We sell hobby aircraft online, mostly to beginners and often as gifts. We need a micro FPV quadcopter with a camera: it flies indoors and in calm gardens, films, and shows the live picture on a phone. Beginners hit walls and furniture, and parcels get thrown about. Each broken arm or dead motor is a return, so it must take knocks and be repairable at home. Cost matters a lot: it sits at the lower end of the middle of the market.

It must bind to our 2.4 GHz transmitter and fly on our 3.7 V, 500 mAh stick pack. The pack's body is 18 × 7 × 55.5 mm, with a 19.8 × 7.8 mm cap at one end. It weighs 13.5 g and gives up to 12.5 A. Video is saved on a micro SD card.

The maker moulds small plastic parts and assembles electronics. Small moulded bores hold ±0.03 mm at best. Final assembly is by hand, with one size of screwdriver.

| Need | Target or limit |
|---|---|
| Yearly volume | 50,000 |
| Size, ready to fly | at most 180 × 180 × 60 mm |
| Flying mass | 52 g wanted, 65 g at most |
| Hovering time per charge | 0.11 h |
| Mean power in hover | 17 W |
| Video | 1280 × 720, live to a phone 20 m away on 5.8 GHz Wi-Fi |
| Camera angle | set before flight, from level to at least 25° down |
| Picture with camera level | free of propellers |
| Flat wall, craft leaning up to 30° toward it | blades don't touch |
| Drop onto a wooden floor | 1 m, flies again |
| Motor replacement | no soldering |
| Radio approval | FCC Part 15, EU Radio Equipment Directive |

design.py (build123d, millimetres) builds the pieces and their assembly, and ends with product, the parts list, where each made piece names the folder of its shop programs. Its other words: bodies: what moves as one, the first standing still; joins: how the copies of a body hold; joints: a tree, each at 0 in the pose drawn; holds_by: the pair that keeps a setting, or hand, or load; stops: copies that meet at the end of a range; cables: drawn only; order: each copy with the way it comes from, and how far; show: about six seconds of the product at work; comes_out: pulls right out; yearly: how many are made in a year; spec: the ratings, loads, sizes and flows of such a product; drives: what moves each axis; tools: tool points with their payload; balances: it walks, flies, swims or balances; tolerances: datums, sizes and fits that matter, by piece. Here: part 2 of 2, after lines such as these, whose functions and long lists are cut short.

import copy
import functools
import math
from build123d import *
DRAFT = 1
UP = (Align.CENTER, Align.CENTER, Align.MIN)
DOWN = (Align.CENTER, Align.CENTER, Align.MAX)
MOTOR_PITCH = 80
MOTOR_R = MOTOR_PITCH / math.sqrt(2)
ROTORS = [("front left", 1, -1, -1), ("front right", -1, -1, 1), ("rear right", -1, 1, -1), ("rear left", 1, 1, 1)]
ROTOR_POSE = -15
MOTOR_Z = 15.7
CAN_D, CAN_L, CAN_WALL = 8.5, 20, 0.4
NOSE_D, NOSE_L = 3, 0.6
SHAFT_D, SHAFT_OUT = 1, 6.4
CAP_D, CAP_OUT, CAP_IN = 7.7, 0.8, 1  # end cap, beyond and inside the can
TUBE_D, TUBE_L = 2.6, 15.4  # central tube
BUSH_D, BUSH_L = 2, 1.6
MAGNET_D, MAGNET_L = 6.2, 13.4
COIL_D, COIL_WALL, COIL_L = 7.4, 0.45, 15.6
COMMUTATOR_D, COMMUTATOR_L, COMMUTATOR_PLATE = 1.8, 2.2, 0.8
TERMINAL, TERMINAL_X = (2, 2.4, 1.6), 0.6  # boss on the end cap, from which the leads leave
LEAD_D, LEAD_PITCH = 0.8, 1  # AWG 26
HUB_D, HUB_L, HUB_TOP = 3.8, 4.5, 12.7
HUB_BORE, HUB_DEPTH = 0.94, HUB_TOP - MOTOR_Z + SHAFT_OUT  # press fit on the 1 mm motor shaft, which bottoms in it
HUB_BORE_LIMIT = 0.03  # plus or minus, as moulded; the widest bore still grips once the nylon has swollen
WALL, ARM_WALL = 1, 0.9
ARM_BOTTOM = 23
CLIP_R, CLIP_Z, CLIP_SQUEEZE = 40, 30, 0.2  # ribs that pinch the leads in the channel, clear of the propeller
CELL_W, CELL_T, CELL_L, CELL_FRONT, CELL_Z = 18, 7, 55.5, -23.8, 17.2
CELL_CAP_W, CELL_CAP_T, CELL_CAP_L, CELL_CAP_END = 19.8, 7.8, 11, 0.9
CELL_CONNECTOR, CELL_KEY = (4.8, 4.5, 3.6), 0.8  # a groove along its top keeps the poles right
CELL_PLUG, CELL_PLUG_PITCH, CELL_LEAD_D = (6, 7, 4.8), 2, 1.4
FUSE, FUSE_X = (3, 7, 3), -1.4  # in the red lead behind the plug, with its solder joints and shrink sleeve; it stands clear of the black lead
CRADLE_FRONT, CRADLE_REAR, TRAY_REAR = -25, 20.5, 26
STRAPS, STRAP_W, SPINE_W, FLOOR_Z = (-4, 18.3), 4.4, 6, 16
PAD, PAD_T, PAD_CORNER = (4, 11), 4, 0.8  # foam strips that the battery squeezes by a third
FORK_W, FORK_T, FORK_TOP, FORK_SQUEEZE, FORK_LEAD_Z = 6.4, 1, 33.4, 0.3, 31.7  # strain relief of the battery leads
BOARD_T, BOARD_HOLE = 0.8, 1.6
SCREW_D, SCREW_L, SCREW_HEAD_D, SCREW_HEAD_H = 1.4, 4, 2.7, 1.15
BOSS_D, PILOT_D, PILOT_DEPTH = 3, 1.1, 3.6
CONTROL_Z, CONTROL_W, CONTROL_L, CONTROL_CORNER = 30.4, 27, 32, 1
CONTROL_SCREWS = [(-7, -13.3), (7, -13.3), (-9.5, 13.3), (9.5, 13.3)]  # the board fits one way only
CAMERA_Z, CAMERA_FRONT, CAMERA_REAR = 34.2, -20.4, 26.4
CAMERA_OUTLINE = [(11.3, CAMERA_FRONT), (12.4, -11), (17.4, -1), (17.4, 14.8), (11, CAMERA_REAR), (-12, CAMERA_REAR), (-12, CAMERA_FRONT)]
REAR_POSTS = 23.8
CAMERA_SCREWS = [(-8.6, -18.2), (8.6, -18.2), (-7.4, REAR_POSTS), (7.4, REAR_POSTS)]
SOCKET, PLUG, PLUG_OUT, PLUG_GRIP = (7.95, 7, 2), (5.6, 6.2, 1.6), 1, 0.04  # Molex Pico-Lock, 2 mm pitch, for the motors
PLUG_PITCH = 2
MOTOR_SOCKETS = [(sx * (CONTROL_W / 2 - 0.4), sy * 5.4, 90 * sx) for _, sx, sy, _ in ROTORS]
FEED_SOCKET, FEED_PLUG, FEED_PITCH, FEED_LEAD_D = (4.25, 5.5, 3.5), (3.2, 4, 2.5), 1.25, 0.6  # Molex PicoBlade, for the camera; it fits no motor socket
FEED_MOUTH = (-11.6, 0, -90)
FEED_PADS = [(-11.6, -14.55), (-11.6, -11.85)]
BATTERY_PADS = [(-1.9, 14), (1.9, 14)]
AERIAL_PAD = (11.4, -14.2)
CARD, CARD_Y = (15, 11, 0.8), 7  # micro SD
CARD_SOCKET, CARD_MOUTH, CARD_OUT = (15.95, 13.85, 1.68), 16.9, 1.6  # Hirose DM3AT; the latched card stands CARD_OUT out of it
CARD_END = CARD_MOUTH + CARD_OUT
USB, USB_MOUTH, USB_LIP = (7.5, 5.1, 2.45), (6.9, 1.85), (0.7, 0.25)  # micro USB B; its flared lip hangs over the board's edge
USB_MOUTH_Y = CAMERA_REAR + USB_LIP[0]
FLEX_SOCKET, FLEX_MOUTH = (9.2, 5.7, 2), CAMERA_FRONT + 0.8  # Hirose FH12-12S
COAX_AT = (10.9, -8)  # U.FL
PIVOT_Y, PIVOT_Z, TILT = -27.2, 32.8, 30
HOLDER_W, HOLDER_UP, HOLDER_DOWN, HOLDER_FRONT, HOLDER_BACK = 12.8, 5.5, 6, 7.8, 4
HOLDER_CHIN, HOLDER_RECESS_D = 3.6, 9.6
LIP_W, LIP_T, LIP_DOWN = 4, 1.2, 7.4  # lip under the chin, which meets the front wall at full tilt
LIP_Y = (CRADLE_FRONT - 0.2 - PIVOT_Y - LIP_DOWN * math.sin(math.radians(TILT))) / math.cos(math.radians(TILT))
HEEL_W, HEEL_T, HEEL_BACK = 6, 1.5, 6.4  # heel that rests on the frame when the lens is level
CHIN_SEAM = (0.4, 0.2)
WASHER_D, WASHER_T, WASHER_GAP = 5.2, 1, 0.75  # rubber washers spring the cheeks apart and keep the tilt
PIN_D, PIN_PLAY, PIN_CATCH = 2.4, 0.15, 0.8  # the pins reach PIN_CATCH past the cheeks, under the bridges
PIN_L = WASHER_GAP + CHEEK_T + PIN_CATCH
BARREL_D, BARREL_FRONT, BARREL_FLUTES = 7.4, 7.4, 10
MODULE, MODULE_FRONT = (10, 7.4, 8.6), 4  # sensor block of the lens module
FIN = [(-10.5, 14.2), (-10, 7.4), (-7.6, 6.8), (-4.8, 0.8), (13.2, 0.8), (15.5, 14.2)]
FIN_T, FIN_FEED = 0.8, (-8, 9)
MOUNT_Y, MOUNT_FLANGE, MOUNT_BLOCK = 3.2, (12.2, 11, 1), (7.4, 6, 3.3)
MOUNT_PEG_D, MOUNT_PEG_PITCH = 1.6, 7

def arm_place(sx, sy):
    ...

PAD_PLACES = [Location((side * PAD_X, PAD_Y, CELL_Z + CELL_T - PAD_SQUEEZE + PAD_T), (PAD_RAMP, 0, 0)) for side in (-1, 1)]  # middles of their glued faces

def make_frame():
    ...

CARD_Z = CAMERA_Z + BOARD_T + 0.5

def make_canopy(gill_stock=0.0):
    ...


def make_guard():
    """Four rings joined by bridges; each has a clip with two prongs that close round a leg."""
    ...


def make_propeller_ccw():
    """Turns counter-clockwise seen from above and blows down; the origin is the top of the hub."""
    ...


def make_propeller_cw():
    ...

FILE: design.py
@functools.cache
def make_lens_holder():
    """The origin is the middle of the pivot; the lens looks along -y."""
    with BuildPart() as holder:
        with BuildSketch(Plane.XZ, mode=Mode.PRIVATE) as outline:
            with Locations((0, HOLDER_UP)):
                Rectangle(HOLDER_W, HOLDER_UP + HOLDER_DOWN, align=(Align.CENTER, Align.MAX))
            fillet(outline.vertices().group_by(Axis.Y)[0], 2.2)
            fillet(outline.vertices().group_by(Axis.Y)[-1], 1.2)
        extrude(outline.sketch, HOLDER_FRONT, taper=DRAFT / 2)
        extrude(outline.sketch, -HOLDER_BACK, taper=DRAFT / 2)
        with BuildSketch(Plane.YZ) as profile:  # rounded chin
            Polygon((-HOLDER_FRONT + 0.9, -HOLDER_DOWN - 0.2), (HOLDER_BACK + 1, -HOLDER_DOWN - 0.2), (HOLDER_BACK + 1, HOLDER_UP + 1), (-HOLDER_FRONT + 0.1, HOLDER_UP + 1), align=None)
            fillet(profile.vertices().group_by(Axis.Y)[0].sort_by(Axis.X)[0], HOLDER_CHIN)
        extrude(amount=HOLDER_W, both=True, mode=Mode.INTERSECT)
        with Locations((0, LIP_Y, -LIP_DOWN)):
            Box(LIP_W, LIP_T, LIP_DOWN - HOLDER_DOWN + 0.5, align=(Align.CENTER, Align.MAX, Align.MIN))
        with BuildSketch(Plane.XZ.offset(0.5 - HOLDER_BACK)):  # heel
            with Locations((0, -HOLDER_DOWN)):
                Rectangle(HEEL_W, HEEL_T, align=(Align.CENTER, Align.MIN))
        extrude(amount=HOLDER_BACK - HEEL_BACK - 0.5)
        with BuildSketch(Plane.XZ.offset(-LIP_Y + LIP_T)):  # seam down the chin
            with Locations((0, -HOLDER_DOWN - 0.5)):
                Rectangle(CHIN_SEAM[0], HOLDER_DOWN + 0.5 - HOLDER_RECESS_D / 2 + 0.6, align=(Align.CENTER, Align.MIN))
        seam = extrude(amount=HOLDER_FRONT, mode=Mode.PRIVATE)
        add(seam - holder.part.moved(Pos(0, CHIN_SEAM[1], CHIN_SEAM[1])), mode=Mode.SUBTRACT)
        end = HOLDER_W / 2 + PIN_L
        Cylinder(PIN_D / 2, 2 * end, rotation=(0, 90, 0))  # stub pins, square above and bevelled below
        with BuildSketch(Plane.XZ):
            Polygon((end, 0.2), (end - PIN_CATCH, -PIN_D / 2 - 0.1), (end, -PIN_D / 2 - 0.1), align=None)
            mirror(about=Plane.YZ)
        extrude(amount=PIN_D, both=True, mode=Mode.SUBTRACT)
        with BuildSketch(Plane.XZ.offset(MODULE_FRONT)):  # pocket for the lens module
            RectangleRounded(MODULE[0] + 0.1, MODULE[2] + 0.1, 0.4)
        extrude(amount=-MODULE_FRONT - HOLDER_BACK, taper=-DRAFT / 2, mode=Mode.SUBTRACT)
        with BuildSketch(Plane.XY):  # funnel round the barrel
            bore = BARREL_D / 2 + 0.1
            Polygon((0, -HOLDER_FRONT), (HOLDER_RECESS_D / 2 + 0.2, -HOLDER_FRONT), (bore, -MODULE_FRONT - 0.9), (bore, -MODULE_FRONT), (0, -MODULE_FRONT), align=None)
        revolve(axis=Axis.Y, mode=Mode.SUBTRACT)
    return holder.part


def make_friction_washer():
    with BuildPart() as washer:
        Cylinder(WASHER_D / 2, WASHER_T, align=UP)
        Hole(PIN_D / 2)
    return washer.part


def make_lens_module():
    """Bought 720p camera module: sensor block and fluted focusing barrel, in the holder's coordinates."""
    with BuildPart() as module:
        with BuildSketch(Plane.XZ.offset(MODULE_FRONT)):
            RectangleRounded(MODULE[0], MODULE[2], 0.5)
        extrude(amount=-MODULE[1])
        with BuildSketch(Plane.XZ.offset(MODULE_FRONT)):
            Circle(BARREL_D / 2)
            with PolarLocations(BARREL_D / 2 + 0.45, BARREL_FLUTES):
                Circle(0.7, mode=Mode.SUBTRACT)
        extrude(amount=BARREL_FRONT - MODULE_FRONT)
        with BuildSketch(Plane.XY):
            Polygon((0, -BARREL_FRONT), (1.7, -BARREL_FRONT), (1.5, 0.4 - BARREL_FRONT), (0.8, 0.4 - BARREL_FRONT), (0.8, 1.2 - BARREL_FRONT), (0, 1.2 - BARREL_FRONT), align=None)
        revolve(axis=Axis.Y, mode=Mode.SUBTRACT)
    return module.part


def make_lens_glass():
    with BuildPart() as glass:
        with BuildSketch(Plane.XZ.offset(BARREL_FRONT - 1.2)):
            Circle(0.8)
        extrude(amount=0.8)
        fillet(glass.edges().sort_by(Axis.Y)[0], 0.4)
    return glass.part


def make_motor_can():
    """Motor parts share one origin, the can's front face, with the shaft toward -z."""
    with BuildPart() as can:
        with BuildSketch(Plane.XZ) as wall:
            Polygon((BUSH_D / 2, -NOSE_L), (NOSE_D / 2, -NOSE_L), (NOSE_D / 2, 0), (CAN_D / 2, 0), (CAN_D / 2, CAN_L), (CAN_D / 2 - CAN_WALL, CAN_L), (CAN_D / 2 - CAN_WALL, CAN_WALL),
                    (TUBE_D / 2, CAN_WALL), (TUBE_D / 2, TUBE_L), (BUSH_D / 2, TUBE_L), align=None)
            fillet(wall.vertices().group_by(Axis.X)[-1].sort_by(Axis.Y)[0], 0.3)
        revolve(axis=Axis.Z)
    return can.part


def make_motor_bush():
    with BuildPart() as bush:
        Cylinder(BUSH_D / 2, BUSH_L, align=UP)
        Hole(SHAFT_D / 2 + 0.02)
    return bush.part


def make_motor_magnet():
    with BuildPart() as magnet:
        with Locations((0, 0, TUBE_L)):
            Cylinder(MAGNET_D / 2, MAGNET_L, align=DOWN)
            Hole(TUBE_D / 2)
    return magnet.part


def make_motor_cap():
    with BuildPart() as cap:
        with Locations((0, 0, CAN_L - CAP_IN)):
            Cylinder(CAP_D / 2, CAP_IN + CAP_OUT, align=UP)
            Cylinder(SHAFT_D / 2 + 0.3, 0.5, align=UP, mode=Mode.SUBTRACT)  # the shaft's end runs on the floor of this pocket
        with Locations((-CAP_D / 2, 0, CAN_L)):  # groove for the leads
            Box(CAP_D / 2, 2.6, CAP_OUT, align=UP, mode=Mode.SUBTRACT)
        with Locations((TERMINAL_X, 0, CAN_L + CAP_OUT)):  # the leads leave this boss toward the arm
            Box(*TERMINAL, align=UP)
    return cap.part


def make_motor_brush():
    with BuildPart() as brush:
        with BuildSketch(Plane.XY.offset(CAN_L - CAP_IN)):
            reach = COMMUTATOR_D / 2
            Polygon((-0.8, reach), (2.8, reach), (2.8, reach + 0.9), (2.3, reach + 0.9), (2.3, reach + 0.15), (-0.8, reach + 0.15), align=None)
        extrude(amount=-1.3)
    return brush.part


def make_motor_shaft():
    with BuildPart() as shaft:
        with Locations((0, 0, -SHAFT_OUT)):
            Cylinder(SHAFT_D / 2, SHAFT_OUT + CAN_L - CAP_IN + 0.45, align=UP)
        chamfer(shaft.edges().filter_by(GeomType.CIRCLE), 0.15)
    return shaft.part


def make_motor_commutator():
    with BuildPart() as commutator:
        with Locations((0, 0, TUBE_L + 0.3)):
            Cylinder(COIL_D / 2 - COIL_WALL, COMMUTATOR_PLATE, align=UP)
            Cylinder(COMMUTATOR_D / 2, COMMUTATOR_PLATE + COMMUTATOR_L, align=UP)
        Hole(SHAFT_D / 2, CAN_L)
    return commutator.part


def make_motor_winding():
    with BuildPart() as winding:
        with BuildSketch(Plane.XY.offset(TUBE_L + 0.3 + COMMUTATOR_PLATE)):
            Circle(COIL_D / 2)
            Circle(COIL_D / 2 - COIL_WALL, mode=Mode.SUBTRACT)
        extrude(amount=-COIL_L)
    return winding.part


def make_battery():
    """Battery parts share one origin, under the middle of the pack's front end."""
    with BuildPart() as cell:
        Box(CELL_W, CELL_L, CELL_T, align=(Align.CENTER, Align.MIN, Align.MIN))
        fillet(cell.edges(), 0.9)
    return cell.part


def make_battery_cap():
    with BuildPart() as cap:
        with Locations((0, CELL_L + CELL_CAP_END, CELL_T / 2)):
            Box(CELL_CAP_W, CELL_CAP_L, CELL_CAP_T, align=(Align.CENTER, Align.MAX, Align.CENTER))
            Box(*CELL_CONNECTOR, align=(Align.CENTER, Align.MIN, Align.CENTER))
        with Locations((0, CELL_L + CELL_CAP_END, (CELL_T + CELL_CONNECTOR[2]) / 2)):  # keyway
            Box(CELL_KEY + 0.2, CELL_CONNECTOR[1], CELL_KEY + 0.1, align=(Align.CENTER, Align.MIN, Align.MAX), mode=Mode.SUBTRACT)
        with Locations((0, CELL_L, 0)):
            Box(CELL_W, CELL_L, CELL_T, align=(Align.CENTER, Align.MAX, Align.MIN), mode=Mode.SUBTRACT)
        with BuildSketch(Plane.XY.offset(-1)):
            with Locations((0, CELL_L + CELL_CAP_END - CELL_CAP_L)):
                RectangleRounded(CELL_W - 2, 8, 2)
        extrude(amount=CELL_T + 2, mode=Mode.SUBTRACT)
    return cap.part


def make_battery_plug():
    """Shrouded 2 mm two-pin plug of the battery lead; the origin is the middle of its mouth."""
    with BuildPart() as plug:
        Box(*CELL_PLUG, align=(Align.CENTER, Align.MIN, Align.CENTER))
        Box(CELL_CONNECTOR[0] - PLUG_GRIP, CELL_CONNECTOR[1], CELL_CONNECTOR[2] - PLUG_GRIP, align=(Align.CENTER, Align.MIN, Align.CENTER), mode=Mode.SUBTRACT)
        with Locations((0, 0, CELL_CONNECTOR[2] / 2)):  # key
            Box(CELL_KEY, CELL_CONNECTOR[1], CELL_KEY, align=(Align.CENTER, Align.MIN, Align.MAX))
    return plug.part


def make_fuse():
    """Fuse in its shrink sleeve; the origin is the middle of its end at the battery plug."""
    with BuildPart() as fuse:
        Box(*FUSE, align=(Align.CENTER, Align.MIN, Align.CENTER))
        fillet(fuse.edges().filter_by(Axis.Y), 0.6)
    return fuse.part


def make_foam_pad():
    with BuildPart() as pad:
        with BuildSketch():
            RectangleRounded(*PAD, PAD_CORNER)
        extrude(amount=PAD_T)
    return pad.part


@functools.cache
def make_antenna_mount():
    """The origin is the middle of the face that lies against the cradle's floor."""
    with BuildPart() as mount:
        with BuildSketch():
            RectangleRounded(*MOUNT_FLANGE[:2], 1)
        extrude(amount=-MOUNT_FLANGE[2], taper=DRAFT)
        with BuildSketch(Plane.XY.offset(-MOUNT_FLANGE[2])):
            RectangleRounded(*MOUNT_BLOCK[:2], 1.2)
        extrude(amount=-MOUNT_BLOCK[2], taper=DRAFT)
        with BuildSketch(Plane.XZ):  # slot for the fin, with a lead-in
            half, top, mouth = FIN_T / 2 + 0.05, FIN[0][1] - FLOOR_Z, -MOUNT_FLANGE[2] - MOUNT_BLOCK[2]
            Polygon((-half - 0.3, mouth), (half + 0.3, mouth), (half, mouth + 0.3), (half, top), (-half, top), (-half, mouth + 0.3), align=None)
        extrude(amount=MOUNT_BLOCK[1], both=True, mode=Mode.SUBTRACT)
        with BuildSketch():  # the jaws are cored out from above
            with GridLocations(MOUNT_BLOCK[0] / 2 + 0.5, 0, 2, 1):
                RectangleRounded(1.2, MOUNT_BLOCK[1] - 2.2, 0.4)
        extrude(amount=-MOUNT_BLOCK[2], taper=DRAFT, mode=Mode.SUBTRACT)
        with GridLocations(0, MOUNT_PEG_PITCH, 1, 2):  # locating pegs
            Cylinder(MOUNT_PEG_D / 2, WALL - 0.2, align=UP)
        chamfer(mount.edges().group_by(Axis.Z)[-1], 0.3)
    return mount.part


def make_antenna_fin():
    """Lies flat like every board: its x is the craft's y, its y the height."""
    with BuildPart() as fin:
        with BuildSketch() as outline:
            Polygon(*FIN, align=None)
        extrude(amount=FIN_T)
    return fin.part


def make_control_board():
    with BuildPart() as board:
        with BuildSketch():
            RectangleRounded(CONTROL_W, CONTROL_L, CONTROL_CORNER)
            with Locations(*CONTROL_SCREWS):
                Circle(BOARD_HOLE / 2, mode=Mode.SUBTRACT)
        extrude(amount=BOARD_T)
    return board.part


def make_camera_board():
    with BuildPart() as board:
        with BuildSketch():
            Polygon(*CAMERA_OUTLINE, align=None)
            with Locations(*CAMERA_SCREWS):
                Circle(BOARD_HOLE / 2, mode=Mode.SUBTRACT)
        extrude(amount=BOARD_T)
    return board.part


def socket_shell(size, plug):
    """Connectors stand on z = 0 with the middle of their mouth at the origin, and open toward -y."""
    with BuildPart() as socket:
        Box(*size, align=(Align.CENTER, Align.MIN, Align.MIN))
        with Locations((0, 0, size[2] / 2)):
            Box(plug[0] - PLUG_GRIP, plug[1] - PLUG_OUT, plug[2] - PLUG_GRIP, align=(Align.CENTER, Align.MIN, Align.CENTER), mode=Mode.SUBTRACT)
        with Locations((0, 0, size[2])):  # keyway
            Box(1, plug[1] - PLUG_OUT, 1, align=(Align.CENTER, Align.MIN, Align.MAX), mode=Mode.SUBTRACT)
    return socket.part


def plug_shell(socket, size):
    with BuildPart() as plug:
        with Locations((0, -PLUG_OUT, socket[2] / 2)):
            Box(*size, align=(Align.CENTER, Align.MIN, Align.CENTER))
            Box(0.9, size[1], socket[2] / 2 - 0.05, align=(Align.CENTER, Align.MIN, Align.MIN))  # key
    return plug.part


def make_socket():
    return socket_shell(SOCKET, PLUG)


def make_plug():
    return plug_shell(SOCKET, PLUG)


def make_feed_socket():
    return socket_shell(FEED_SOCKET, FEED_PLUG)


def make_feed_plug():
    return plug_shell(FEED_SOCKET, FEED_PLUG)


def make_card_socket():
    with BuildPart() as socket:
        Box(CARD_SOCKET[1], CARD_SOCKET[0], CARD_SOCKET[2], align=(Align.CENTER, Align.MIN, Align.MIN))
        with Locations((0, 0, CARD_Z - CAMERA_Z - BOARD_T)):
            Box(CARD[1] - PLUG_GRIP, CARD[0] - CARD_OUT, CARD[2] - PLUG_GRIP / 2, align=(Align.CENTER, Align.MIN, Align.MIN), mode=Mode.SUBTRACT)
    return socket.part


def make_card():
    with BuildPart() as card:
        with BuildSketch():
            half, length = CARD[1] / 2, CARD[0]
            Polygon((-half, 0), (half, 0), (half, length), (1.3 - half, length), (1.3 - half, length - 5.1), (-half, length - 6.4), align=None)
        extrude(amount=CARD[2])
        with Locations((0, 0, CARD[2])):  # finger ridge
            Box(CARD[1], 1.2, 0.2, align=(Align.CENTER, Align.MIN, Align.MIN))
    return card.part


def make_usb_socket():
    with BuildPart() as socket:
        lip = (USB[0] + 2 * USB_LIP[1], USB[2] + 2 * USB_LIP[1])
        for (width, height), depth, mode in (((USB[0], USB[2]), USB[1], Mode.ADD), (lip, USB_LIP[0] - 0.1, Mode.ADD), (USB_MOUTH, 3.5, Mode.SUBTRACT)):
            with BuildSketch(Plane.XZ) as shell:
                with Locations((0, USB[2] / 2)):
                    Rectangle(width, height)
                chamfer(shell.vertices().group_by(Axis.Y)[0], 0.75)
            extrude(amount=-depth, mode=mode)
        with Locations((0, 0.8, USB[2] / 2 + 0.3)):  # tongue
            Box(5, 3, 0.6, align=(Align.CENTER, Align.MIN, Align.CENTER))
    return socket.part


def make_flex_socket():
    with BuildPart() as socket:
        Box(*FLEX_SOCKET, align=(Align.CENTER, Align.MIN, Align.MIN))
        with Locations((0, 0, FLEX_SOCKET[2] / 2)):
            Box(6.6, 3, 0.4, align=(Align.CENTER, Align.MIN, Align.CENTER), mode=Mode.SUBTRACT)
    return socket.part


def make_coax_socket():
    with BuildPart() as socket:
        Box(2.6, 2.6, 0.35, align=UP)
        Cylinder(1, 1.25, align=UP)
    return socket.part


def make_coax_plug():
    """The lead leaves toward +x."""
    with BuildPart() as plug:
        with Locations((0, 0, 0.35)):
            Cylinder(1.3, 1.75, align=UP)
        with Locations((0, 0, 1.5)):
            Box(2.4, 1.3, 1.2, align=(Align.MIN, Align.CENTER, Align.CENTER))
        Cylinder(1 - PLUG_GRIP / 2, 1.25, align=UP, mode=Mode.SUBTRACT)
    return plug.part


def make_screw():
    with BuildPart() as screw:
        with BuildSketch(Plane.XZ) as outline:
            Polygon((0, -SCREW_L), (0.15, -SCREW_L), (SCREW_D / 2, 1.1 - SCREW_L), (SCREW_D / 2, 0), (SCREW_HEAD_D / 2, 0), (SCREW_HEAD_D / 2, SCREW_HEAD_H), (0, SCREW_HEAD_H), align=None)
            fillet(outline.vertices().group_by(Axis.X)[-1].sort_by(Axis.Y)[-1], 0.5)
        revolve(axis=Axis.Z)
        with Locations((0, 0, SCREW_HEAD_H)), PolarLocations(0, 2, angular_range=180):  # cross recess
            Box(1.5, 0.35, 0.7, align=DOWN, mode=Mode.SUBTRACT)
    return screw.part


def on_board(level, x, y, angle=0):
    return Location((x, y, level + BOARD_T), (0, 0, angle))


MOTORS = [arm_place(sx, sy) * Pos(MOTOR_R, 0, MOTOR_Z) for _, sx, sy, _ in ROTORS]
HUBS = [Location((sx * MOTOR_PITCH / 2, sy * MOTOR_PITCH / 2, HUB_TOP), (0, 0, ROTOR_POSE)) for _, sx, sy, _ in ROTORS]
SOCKETS = [on_board(CONTROL_Z, *place) for place in MOTOR_SOCKETS]
FEED = on_board(CAMERA_Z, *FEED_MOUTH)
PIVOT = Pos(0, PIVOT_Y, PIVOT_Z)
PACK = Pos(0, CELL_FRONT, CELL_Z)
CELL_REAR = CELL_FRONT + CELL_L + CELL_CAP_END


def cable(d, finish, points, start, end, first="frame", last="frame"):
    """A cable through points, leaving the first along start and reaching the last along end; its ends may lie on other bodies."""
    points = [Vector(*p) for p in points]
    ways = [Vector(*start), *((b - a).normalized() + (c - b).normalized() for a, b, c in zip(points, points[1:], points[2:])), Vector(*end)]
    bodies = [first, *["frame"] * (len(points) - 2), last]
    return {"d": d, "finish": finish, "through": [[body, list(p), list(w.normalized())] for body, p, w in zip(bodies, points, ways)]}


def motor_lead(sx, sy, side, finish):
    """From the end cap over the can's rim, along the arm's channel and through its clip, under its flange and up beside the sponson to the plug."""
    t = side * LEAD_PITCH / 2
    way = [(MOTOR_R + TERMINAL_X - TERMINAL[0] / 2, 37.3), (54, 37.15), (51.8, 35.75), (50.2, 32.9), (47.3, 30.7), (43.5, CLIP_Z), (CLIP_R, CLIP_Z), (36.5, CLIP_Z - 0.2)]  # r and z
    points = [Vector(r, side * (LEAD_D if r == CLIP_R else LEAD_PITCH) / 2, z) for r, z in way]
    points += [(31.6, t - 0.5, 27.6), (27 - 0.8 * t, 0.5 * t - 2.2, 23.8), (23.2 - 1.6 * t, -4.7, ARM_BOTTOM - 0.95), (19.8 - 1.3 * t, -6.6, 23.8 + 0.2 * t)]
    points = [Vector(p).rotate(Axis.Z, 45) for p in points]
    x, y, z = MOTOR_SOCKETS[-1][0] + PLUG_OUT, MOTOR_SOCKETS[-1][1] - side * PLUG_PITCH / 2, CONTROL_Z + BOARD_T + SOCKET[2] / 2
    points += [(x + 3.7, y + 1.1 + 0.3 * t, 27.9), (x + 2.7, y + 0.2, z - 1.2), (x, y, z)]
    return cable(LEAD_D, finish, [(sx * x, sy * y, z) for x, y, z in points], (-sx, -sy, 0), (-sx, 0, 0))


def battery_lead(pad, finish, fuse=0):
    """From the control board through the fork, out of the open tail and round to the plug, or to a fuse of the given length behind it."""
    (x, y), plug_z, top = pad, CELL_Z + CELL_T / 2, FORK_LEAD_Z
    pin, pinched, end = math.copysign(CELL_PLUG_PITCH / 2, x), math.copysign(CELL_LEAD_D / 2, x), CELL_REAR + CELL_PLUG[1] + fuse
    bend = (top - plug_z) / 2
    points = [(x, y, CONTROL_Z + BOARD_T), (0.8 * x, y + 2.6, top + 0.5), (pin, y + 6.4, top), (pinched, REAR_POSTS, top), (pin, end - 6, top),
              *[Vector(pin, end + 1, top - bend) + Vector(0, 0, bend).rotate(Axis.X, -angle) for angle in range(0, 181, 45)], (pin, end, plug_z)]
    return cable(CELL_LEAD_D, finish, points, (0, 1, 0.75), (0, -1, 0), last="battery")


def feed_lead(pad, side, finish):
    """From the control board along the camera board's edge, over a motor's plug, to the feed plug."""
    (x, y), low, high = pad, CONTROL_Z + BOARD_T, CAMERA_TOP + FEED_SOCKET[2] / 2
    pin, end = FEED_MOUTH[1] + side * FEED_PITCH / 2, FEED_MOUTH[0] - PLUG_OUT
    lane = end - 3.2 - side * 0.45
    points = [(x, y, low), (x - 1.5 - side * 0.3, y + 1.4, low + 2), (lane + 0.3, -7, CAMERA_Z + 0.2), (lane, pin - 3.1, high - 0.8), (end, pin, high)]
    return cable(FEED_LEAD_D, finish, points, (-0.5, 0.2, 1), (1, 0, 0))


def flat_cable():
    """From the lens module into its socket, in a loop that gives slack for tilting and for plugging in."""
    level = CAMERA_TOP + FLEX_SOCKET[2] / 2
    loop = [(PIVOT_Y + MODULE[1] - MODULE_FRONT, PIVOT_Z), (-22.4, 34.6), (-22.8, 37.8), (-22, 38.9), (-21.1, 37.8), (FLEX_MOUTH - 0.6, level), (FLEX_MOUTH, level), (FLEX_MOUTH + 3, level)]
    return cable(0.15, "amber plastic", [(0, y, z) for y, z in loop], (0, 1, 0), (0, 1, 0), "lens")


def aerial():
    """The receiver's quarter-wave wire: round a post, which takes a pull off its pad, and out under the canopy onto the arm."""
    turn = [Vector(*CAMERA_SCREWS[1], 31.6) + Vector(BOSS_D / 2 + 0.4, 0).rotate(Axis.Z, angle) for angle in (125, 170, 215)]
    out = [(10.6, -23, 30.4), (13.8, -27, 28), (16.2, -28.8, 27.3), (18.6, -28.2, 28.6), (19.7, -27, 31), (22.2, -26, 32.1)]
    return cable(0.5, "red plastic", [(*AERIAL_PAD, CONTROL_Z + BOARD_T), *turn, *out], (-0.6, -0.5, 1), (1, 0.3, 0.3))


def numbered(name, *numbers):
    return [f"{name}-{n}" for n in numbers]


def motor_stator(k):
    return [f"Motor can-{k}", f"Motor magnet-{k}", f"Motor end cap-{k}", *numbered("Motor bush", 2 * k - 1, 2 * k), *numbered("Motor brush", 2 * k - 1, 2 * k)]


def motor_rotor(k):
    return [f"Motor shaft-{k}", f"Motor commutator-{k}", f"Motor winding-{k}"]


PROPELLERS = ["Green propeller CW-1", "Green propeller CCW-1", "White propeller CW-1", "White propeller CCW-1"]
MOTOR = "coreless motor 8.5 x 20, shaft 1 x 6.4, 3.7 V, 46000 rpm, 2.2 A, in clockwise and counter-clockwise pairs"
PACK_NAME = "lithium polymer flight pack 1S 3.7 V 500 mAh 25C with end cap and two-pin connector"
MODULE_NAME = "camera module 1280 x 720, 1 MP, with lens and 12-way flat cable"
CAMERA_TOP = CAMERA_Z + BOARD_T
COAX_START = Vector(*COAX_AT, CAMERA_TOP + 1.5) + Vector(2.4, 0, 0).rotate(Axis.Z, -45)
ABOVE, BELOW = [0, 0, 1], [0, 0, -1]


if __name__ == "__main__":
    can, bush, magnet, cap, brush = make_motor_can(), make_motor_bush(), make_motor_magnet(), make_motor_cap(), make_motor_brush()
    shaft, commutator, winding = make_motor_shaft(), make_motor_commutator(), make_motor_winding()
    socket, plug, pad, washer, screw = make_socket(), make_plug(), make_foam_pad(), make_friction_washer(), make_screw()
    assembly = Compound(children=[
        Location() * make_frame(),  # Frame-1
        Location() * make_canopy(),  # Canopy-1
        Location() * make_guard(),  # Guard-1
        HUBS[0] * make_propeller_cw(),  # Green propeller CW-1
        HUBS[1] * make_propeller_ccw(),  # Green propeller CCW-1
        HUBS[2] * make_propeller_cw(),  # White propeller CW-1
        HUBS[3] * make_propeller_ccw(),  # White propeller CCW-1
        *[place * can for place in MOTORS],  # Motor can
        *[place * Pos(0, 0, z) * bush for place in MOTORS for z in (-NOSE_L, TUBE_L - BUSH_L)],  # Motor bush
        *[place * magnet for place in MOTORS],  # Motor magnet
        *[place * cap for place in MOTORS],  # Motor end cap
        *[place * Rot(0, 0, angle) * brush for place in MOTORS for angle in (0, 180)],  # Motor brush
        *[place * shaft for place in MOTORS],  # Motor shaft
        *[place * commutator for place in MOTORS],  # Motor commutator
        *[place * winding for place in MOTORS],  # Motor winding
        PIVOT * make_lens_holder(),  # Lens holder-1
        *[PIVOT * Rot(0, side * 90, 0) * Pos(0, 0, HOLDER_W / 2) * washer for side in (-1, 1)],  # Friction washer
        PIVOT * make_lens_module(),  # Lens module-1
        PIVOT * make_lens_glass(),  # Lens glass-1
        Pos(0, 0, CONTROL_Z) * make_control_board(),  # Control board-1
        *[place * socket for place in SOCKETS],  # Socket
        *[place * plug for place in SOCKETS],  # Plug
        Pos(0, 0, CAMERA_Z) * make_camera_board(),  # Camera board-1
        FEED * make_feed_socket(),  # Feed socket-1
        FEED * make_feed_plug(),  # Feed plug-1
        on_board(CAMERA_Z, CARD_MOUTH, CARD_Y, 90) * make_card_socket(),  # Card socket-1
        Location((CARD_END, CARD_Y, CARD_Z), (0, 0, 90)) * make_card(),  # Memory card-1
        on_board(CAMERA_Z, 0, USB_MOUTH_Y, 180) * make_usb_socket(),  # USB socket-1
        on_board(CAMERA_Z, 0, FLEX_MOUTH) * make_flex_socket(),  # Flex socket-1
        on_board(CAMERA_Z, *COAX_AT) * make_coax_socket(),  # Coax socket-1
        on_board(CAMERA_Z, *COAX_AT, -45) * make_coax_plug(),  # Coax plug-1
        *[on_board(CONTROL_Z, x, y) * screw for x, y in CONTROL_SCREWS],  # Screw
        *[on_board(CAMERA_Z, x, y) * screw for x, y in CAMERA_SCREWS],  # Screw
        Pos(0, MOUNT_Y, FLOOR_Z) * make_antenna_mount(),  # Antenna mount-1
        Plane.YZ.offset(-FIN_T / 2).location * make_antenna_fin(),  # Antenna fin-1
        *[place * Pos(0, 0, -PAD_T) * pad for place in PAD_PLACES],  # Foam pad
        PACK * make_battery(),  # Battery-1
        PACK * make_battery_cap(),  # Battery cap-1
        Pos(0, CELL_REAR, CELL_Z + CELL_T / 2) * make_battery_plug(),  # Battery plug-1
        Pos(FUSE_X, CELL_REAR + CELL_PLUG[1], CELL_Z + CELL_T / 2) * make_fuse(),  # Fuse-1
    ])

product = {
    "name": "Glimpse micro FPV quadcopter",
    "yearly": 50000,
    "pieces": {
        "Frame": {"folder": "frame", "material": "PC-ABS", "finish": "black plastic"},
        "Canopy": {"folder": "canopy", "material": "PP", "finish": "white plastic"},
        "Guard": {"folder": "guard", "material": "PP", "finish": "black plastic"},
        "Green propeller CW": {"folder": "propeller_cw", "material": "PA6", "finish": "#1f9a45 plastic"},
        "Green propeller CCW": {"folder": "propeller_ccw", "material": "PA6", "finish": "#1f9a45 plastic"},
        "White propeller CW": {"folder": "propeller_cw", "material": "PA6", "finish": "white plastic"},
        "White propeller CCW": {"folder": "propeller_ccw", "material": "PA6", "finish": "white plastic"},
        "Lens holder": {"folder": "lens_holder", "material": "ABS", "finish": "black plastic"},
        "Antenna mount": {"folder": "antenna_mount", "material": "rubber NBR", "finish": "black rubber"},
        "Antenna fin": {"folder": "antenna_fin", "material": "FR4", "finish": "#7d8896 solder mask"},
        "Control board": {"folder": "control_board", "material": "FR4", "finish": "black solder mask"},
        "Camera board": {"folder": "camera_board", "material": "FR4", "finish": "green solder mask"},
        "Foam pad": {"folder": "foam_pad", "material": "foam", "finish": "black foam"},
        "Friction washer": {"folder": "friction_washer", "material": "rubber EPDM", "finish": "black rubber"},
        # The parts of a motor share its catalogue mass of 4.9 g
        "Motor can": {"bought": MOTOR, "material": "steel, nickel plated", "finish": "nickel", "grams": 1.7},
        "Motor magnet": {"bought": MOTOR, "material": "neodymium magnet", "finish": "steel", "grams": 2.1},
        "Motor bush": {"bought": MOTOR, "material": "sintered bronze", "finish": "bronze", "grams": 0.03},
        "Motor end cap": {"bought": MOTOR, "material": "PBT-GF30", "finish": "black plastic", "grams": 0.12},
        "Motor brush": {"bought": MOTOR, "material": "phosphor bronze", "finish": "bronze", "grams": 0.01},
        "Motor shaft": {"bought": MOTOR, "material": "hardened stainless steel", "finish": "steel", "grams": 0.16},
        "Motor commutator": {"bought": MOTOR, "material": "PBT-GF30 with silver bars", "finish": "dark grey plastic", "grams": 0.05},
        "Motor winding": {"bought": MOTOR, "material": "enamelled copper", "finish": "copper", "grams": 0.7},
        "Lens module": {"bought": MODULE_NAME, "material": "PC", "finish": "#262424 plastic", "grams": 0.7},
        "Lens glass": {"bought": MODULE_NAME, "material": "glass", "finish": "#123c4a glass", "grams": 0.01},
        "Battery": {"bought": PACK_NAME, "material": "foil pouch, lithium polymer", "finish": "silver foil", "grams": 12.9},
        "Battery cap": {"bought": PACK_NAME, "material": "PC", "finish": "light grey plastic", "grams": 0.6},
        "Battery plug": {"bought": "shrouded, keyed two-pin battery plug, 2 mm pitch, high-current solid pins", "material": "PA6", "finish": "white plastic", "grams": 0.2},
        "Fuse": {"bought": "Littelfuse 0451012 fuse, 12 A, in a shrink sleeve", "material": "ceramic", "finish": "black plastic", "grams": 0.2},
        "Socket": {"bought": "Molex Pico-Lock 205338-0002 socket, two pins, 2 mm, 6.5 A", "material": "PA6", "finish": "black plastic", "grams": 0.12},
        "Plug": {"bought": "Molex Pico-Lock 205341-0202 plug, two pins, 2 mm, 4 A on AWG 26 leads", "material": "PA6", "finish": "black plastic", "grams": 0.06},
        "Feed socket": {"bought": "Molex PicoBlade 53048-0210 socket, two pins, 1.25 mm, 1 A", "material": "PA6", "finish": "ivory plastic", "grams": 0.06},
        "Feed plug": {"bought": "Molex PicoBlade 51021-0200 plug, two pins, 1.25 mm, 1 A", "material": "PA6", "finish": "white plastic", "grams": 0.03},
        "Card socket": {"bought": "Hirose DM3AT push-push micro SD socket", "material": "stainless steel", "finish": "steel", "grams": 0.45},
        "Memory card": {"bought": "micro SD card 8 GB", "material": "epoxy", "finish": "dark grey plastic", "grams": 0.25},
        "USB socket": {"bought": "Molex 105017 micro USB B socket", "material": "stainless steel", "finish": "steel", "grams": 0.2},
        "Flex socket": {"bought": "Hirose FH12-12S-0.5SH flat cable socket", "material": "PPS-GF40", "finish": "ivory plastic", "grams": 0.15},
        "Coax socket": {"bought": "Hirose U.FL-R-SMT-1 coaxial socket", "material": "brass", "finish": "gold", "grams": 0.02},
        "Coax plug": {"bought": "Hirose U.FL plug for 0.81 mm coaxial lead", "material": "brass", "finish": "gold", "grams": 0.05},
        "Screw": {"bought": "TAPPING 1.4x4"},
    },
    "bodies": {
        "frame": ["Frame-1"],
        **{f"{name} rotor": motor_rotor(k) + [PROPELLERS[k - 1]] for k, (name, *_) in enumerate(ROTORS, 1)},
        "lens": ["Lens holder-1", "Lens module-1", "Lens glass-1", *numbered("Friction washer", 1, 2)],
        "battery": ["Battery-1", "Battery cap-1", "Battery plug-1", "Fuse-1"],  # the plug is pulled first and stays with the craft, as does its fuse
    },
    "joins": [
        *[[f"Motor can-{k}", "Frame-1", how] for k in range(1, 5) for how in ("snap", "press")],  # the hooks catch under the can, and the crush ribs grip it
        *[[propeller, f"Motor shaft-{k}", "press"] for k, propeller in enumerate(PROPELLERS, 1)],
        *[[f"Socket-{k}", "Control board-1", "solder"] for k in range(1, 5)],
        *[[part, "Camera board-1", "solder"] for part in ("Feed socket-1", "Card socket-1", "USB socket-1", "Flex socket-1", "Coax socket-1")],
        *[[f"Plug-{k}", f"Socket-{k}", "press"] for k in range(1, 5)],
        ["Feed plug-1", "Feed socket-1", "press"],
        *[[pad, "Frame-1", "glue"] for pad in numbered("Foam pad", 1, 2)],
        ["Coax plug-1", "Coax socket-1", "press"],  # its spring sleeve clicks into a groove
        ["Memory card-1", "Card socket-1", "press"],  # the socket's push-push latch holds it
        ["Lens module-1", "Lens holder-1", "glue"],
        ["Antenna mount-1", "Frame-1", "glue"],
        ["Antenna fin-1", "Antenna mount-1", "glue"],
        ["Canopy-1", "Frame-1", "snap"],
        ["Guard-1", "Frame-1", "snap"],  # its prongs close round the legs
        ["Lens holder-1", "Frame-1", "snap"],  # its pins snap into the cheeks and turn there
        ["Battery plug-1", "Battery cap-1", "press"],
        ["Fuse-1", "Battery plug-1", "solder"],
    ],
    "joints": [
        *[{"name": name, "type": "hinge", "on": "frame", "moves": f"{name} rotor", "at": [sx * MOTOR_PITCH / 2, sy * MOTOR_PITCH / 2, MOTOR_Z], "axis": [0, 0, sense]} for name, sx, sy, sense in ROTORS],
        {"name": "lens tilt", "type": "hinge", "on": "frame", "moves": "lens", "at": [0, PIVOT_Y, PIVOT_Z], "axis": [1, 0, 0], "range": [0, TILT], "holds_by": ["Friction washer-1", "Frame-1"]},
        {"name": "battery", "type": "slide", "on": "frame", "moves": "battery", "at": [0, CELL_FRONT, CELL_Z], "axis": [0, 1, 0], "range": [0, TRAY_REAR - CELL_FRONT], "comes_out": True, "holds_by": ["Foam pad-1", "Battery-1"]},
    ],
    "stops": [{"joint": "lens tilt", "at": at, "between": ["Lens holder-1", "Frame-1"]} for at in (0, TILT)] + [{"joint": "battery", "at": 0, "between": ["Battery-1", "Frame-1"]}],
    # 46000 rpm at 3.7 V is 0.77 mN m an ampere: through 0.6 ohm, 1.6 mN m at 2.2 A and 29500 rpm, where a propeller gives about 30 g; hovering takes 15 g
    "drives": [{"joint": name, "by": [f"Motor can-{k}", f"Motor shaft-{k}"], "rated": 0.0016, "peak": 0.003, "speed": 29500 * 6, "brake": False} for k, (name, *_) in enumerate(ROTORS, 1)],
    "tools": [{"on": "Lens module-1", "at": [0, PIVOT_Y - BARREL_FRONT, PIVOT_Z], "payload_kg": 0}],
    "balances": True,

    # VBAT, 3.2 to 4.2 V, 10 A of the pack's 12.5: battery > battery plug > 12 A fuse F1 in the red lead > 22 AWG leads > control board J1, J2. Unplugging it is the only switch; there is no stop button.
    #   Like every flight pack of its size it has no fuse or protection board: the keyed plug keeps the poles right, F1 breaks a short in the leads, and the control board limits the current and ends the discharge.
    #   Motors, 2.2 A rated and 3.9 A peak: low-side MOSFETs Q1 to Q4 (5 A) on 10 milliohm shunts, with flywheel diodes > sockets J3 to J6 > plugs (4 A) > a pair of AWG 26 leads in each arm.
    #   Camera board, 0.45 A: control board J7, and J8 through MOSFET Q5 > feed leads > feed plug (1 A), which fits no motor socket > camera board J1.
    # Control board 3.0 V, 30 mA from U4: controller U1, gyro and accelerometer U2 (I2C), 2.4 GHz receiver U3 (SPI) with its wire aerial, blue LED,
    #   and current-sense amplifiers U5 to U8 (0.5 V/A), each on two Kelvin tracks from its shunt's pads.
    #   U1 reads them in every pulse and holds a motor to 3.9 A and all four to 9.5 A; a motor that stays at its limit for 0.2 s is blocked, and all gates shut.
    #   They also shut at closed throttle and on loss of signal. U1 reads the cell through a divider: at 3.2 V it winds the motors down, opens Q5 and drops the enable line by which it keeps U4 on.
    #   Only plugging the pack in raises that line again; until then the board draws about 0.02 mA, mostly through the 200 kilohm divider.
    # Camera board 3.0 V, 350 mA from step-down converter U4: encoder U1, Wi-Fi radio U2, flash U3, card, LEDs; 1.8 V, 120 mA from its twin U5: encoder core and image sensor.
    #   Image sensor: 12-way flat cable to J4. Wi-Fi: J5 > coaxial lead > antenna fin. USB: J3 > TVS array U6 > U1.
    "cables": [
        # Red and white go to pin 1 of their sockets, which is battery plus
        *[motor_lead(sx, sy, side, f"{colour} plastic") for _, sx, sy, sense in ROTORS for side, colour in zip((sx * sy, -sx * sy), ("red", "blue") if sense < 0 else ("white", "black"))],
        *[battery_lead(pad, f"{colour} rubber", fuse) for pad, colour, fuse in zip(BATTERY_PADS, ("red", "black"), (FUSE[1], 0))],
        *[feed_lead(pad, side, f"{colour} plastic") for pad, side, colour in zip(FEED_PADS, (1, -1), ("red", "black"))],
        flat_cable(),
        # Coaxial lead from the camera board, down between arm and sponson and round the cradle to the fin
        cable(0.8, "black rubber", [COAX_START, (14.6, -11, 34.9), (15.3, -10.2, 31.6), (15.1, -7.2, 28.8), (14.6, -5.7, 25), (13.6, -5.9, 20.8), (11.4, -7.8, 17.4), (8, -9.6, 16.3), (3.9, -10.4, 16.1),
                                    (1.4, -11, 14), (FIN_T + 0.1, -10.5, 10.8), (FIN_T, *FIN_FEED)], (1, -1, -0.1), (0, 1, -0.2)),
        aerial(),
    ],
    "order": [
        {"put": ["Frame-1"]},
        {"put": numbered("Foam pad", 1, 2), "from": BELOW, "travel": 30},
        *[{"put": motor_stator(k) + motor_rotor(k), "from": BELOW, "travel": 45} for k in range(1, 5)],
        {"group": "control", "steps": [{"put": ["Control board-1"]}, {"put": numbered("Socket", 1, 2, 3, 4), "from": ABOVE, "travel": 10}]},
        {"put": ["@control"], "from": ABOVE, "travel": 20},
        {"put": numbered("Screw", 1, 2, 3, 4), "from": ABOVE, "travel": 20},
        *[{"put": [f"Plug-{k}"], "from": [sx, 0, 0], "travel": 8} for k, (_, sx, *_) in enumerate(ROTORS, 1)],
        {"group": "lens", "steps": [{"put": ["Lens holder-1"]}, {"put": ["Lens module-1", "Lens glass-1"], "from": [0, 1, 0], "travel": 15},
                                    *[{"put": [f"Friction washer-{k}"], "from": [side, 0, 0], "travel": 6} for k, side in ((1, -1), (2, 1))]]},
        {"put": ["@lens"], "from": ABOVE, "travel": 20},
        {"group": "camera", "steps": [{"put": ["Camera board-1"]}, {"put": ["Feed socket-1", "Card socket-1", "USB socket-1", "Flex socket-1", "Coax socket-1"], "from": ABOVE, "travel": 10}]},
        {"put": ["@camera"], "from": ABOVE, "travel": 20},
        {"put": numbered("Screw", 5, 6, 7, 8), "from": ABOVE, "travel": 20},
        {"put": ["Feed plug-1"], "from": [-1, 0, 0], "travel": 8},
        {"group": "antenna", "steps": [{"put": ["Antenna mount-1"]}, {"put": ["Antenna fin-1"], "from": BELOW, "travel": 10}]},
        {"put": ["@antenna"], "from": BELOW, "travel": 20},
        {"put": ["Coax plug-1"], "from": ABOVE, "travel": 10},
        {"put": ["Canopy-1"], "from": ABOVE, "travel": 25},
        {"put": PROPELLERS, "from": BELOW, "travel": 15},
        {"put": ["Guard-1"], "from": BELOW, "travel": 20},
        {"put": ["Memory card-1"], "from": [1, 0, 0], "travel": 20},
        {"put": ["Battery-1", "Battery cap-1"], "from": [0, 1, 0], "travel": 65},
        {"group": "plug", "steps": [{"put": ["Battery plug-1"]}, {"put": ["Fuse-1"], "from": [0, 1, 0], "travel": 10}]},
        {"put": ["@plug"], "from": [0, 1, 0], "travel": 10},
    ],
    "show": [
        {"move": {"lens tilt": TILT}, "seconds": 1},
        {"light": True, "seconds": 0.5},
        {"move": {name: 720 for name, *_ in ROTORS}, "seconds": 1.5, "steady": True},
        {"move": {name: 3600 for name, *_ in ROTORS}, "seconds": 2.5, "steady": True},
        {"move": {"lens tilt": 0}, "seconds": 1},
    ],
    "tolerances": {copy_name.removesuffix("-1"): {"features": [{"at": [0, 0, -HUB_DEPTH / 2], "d": HUB_BORE, "size": [-HUB_BORE_LIMIT, HUB_BORE_LIMIT]}]} for copy_name in PROPELLERS},
    "spec": {"size": [160, 160, 50], "grams": 61, "volts": 3.7, "watts": 17, "run_hours": 0.11},
}
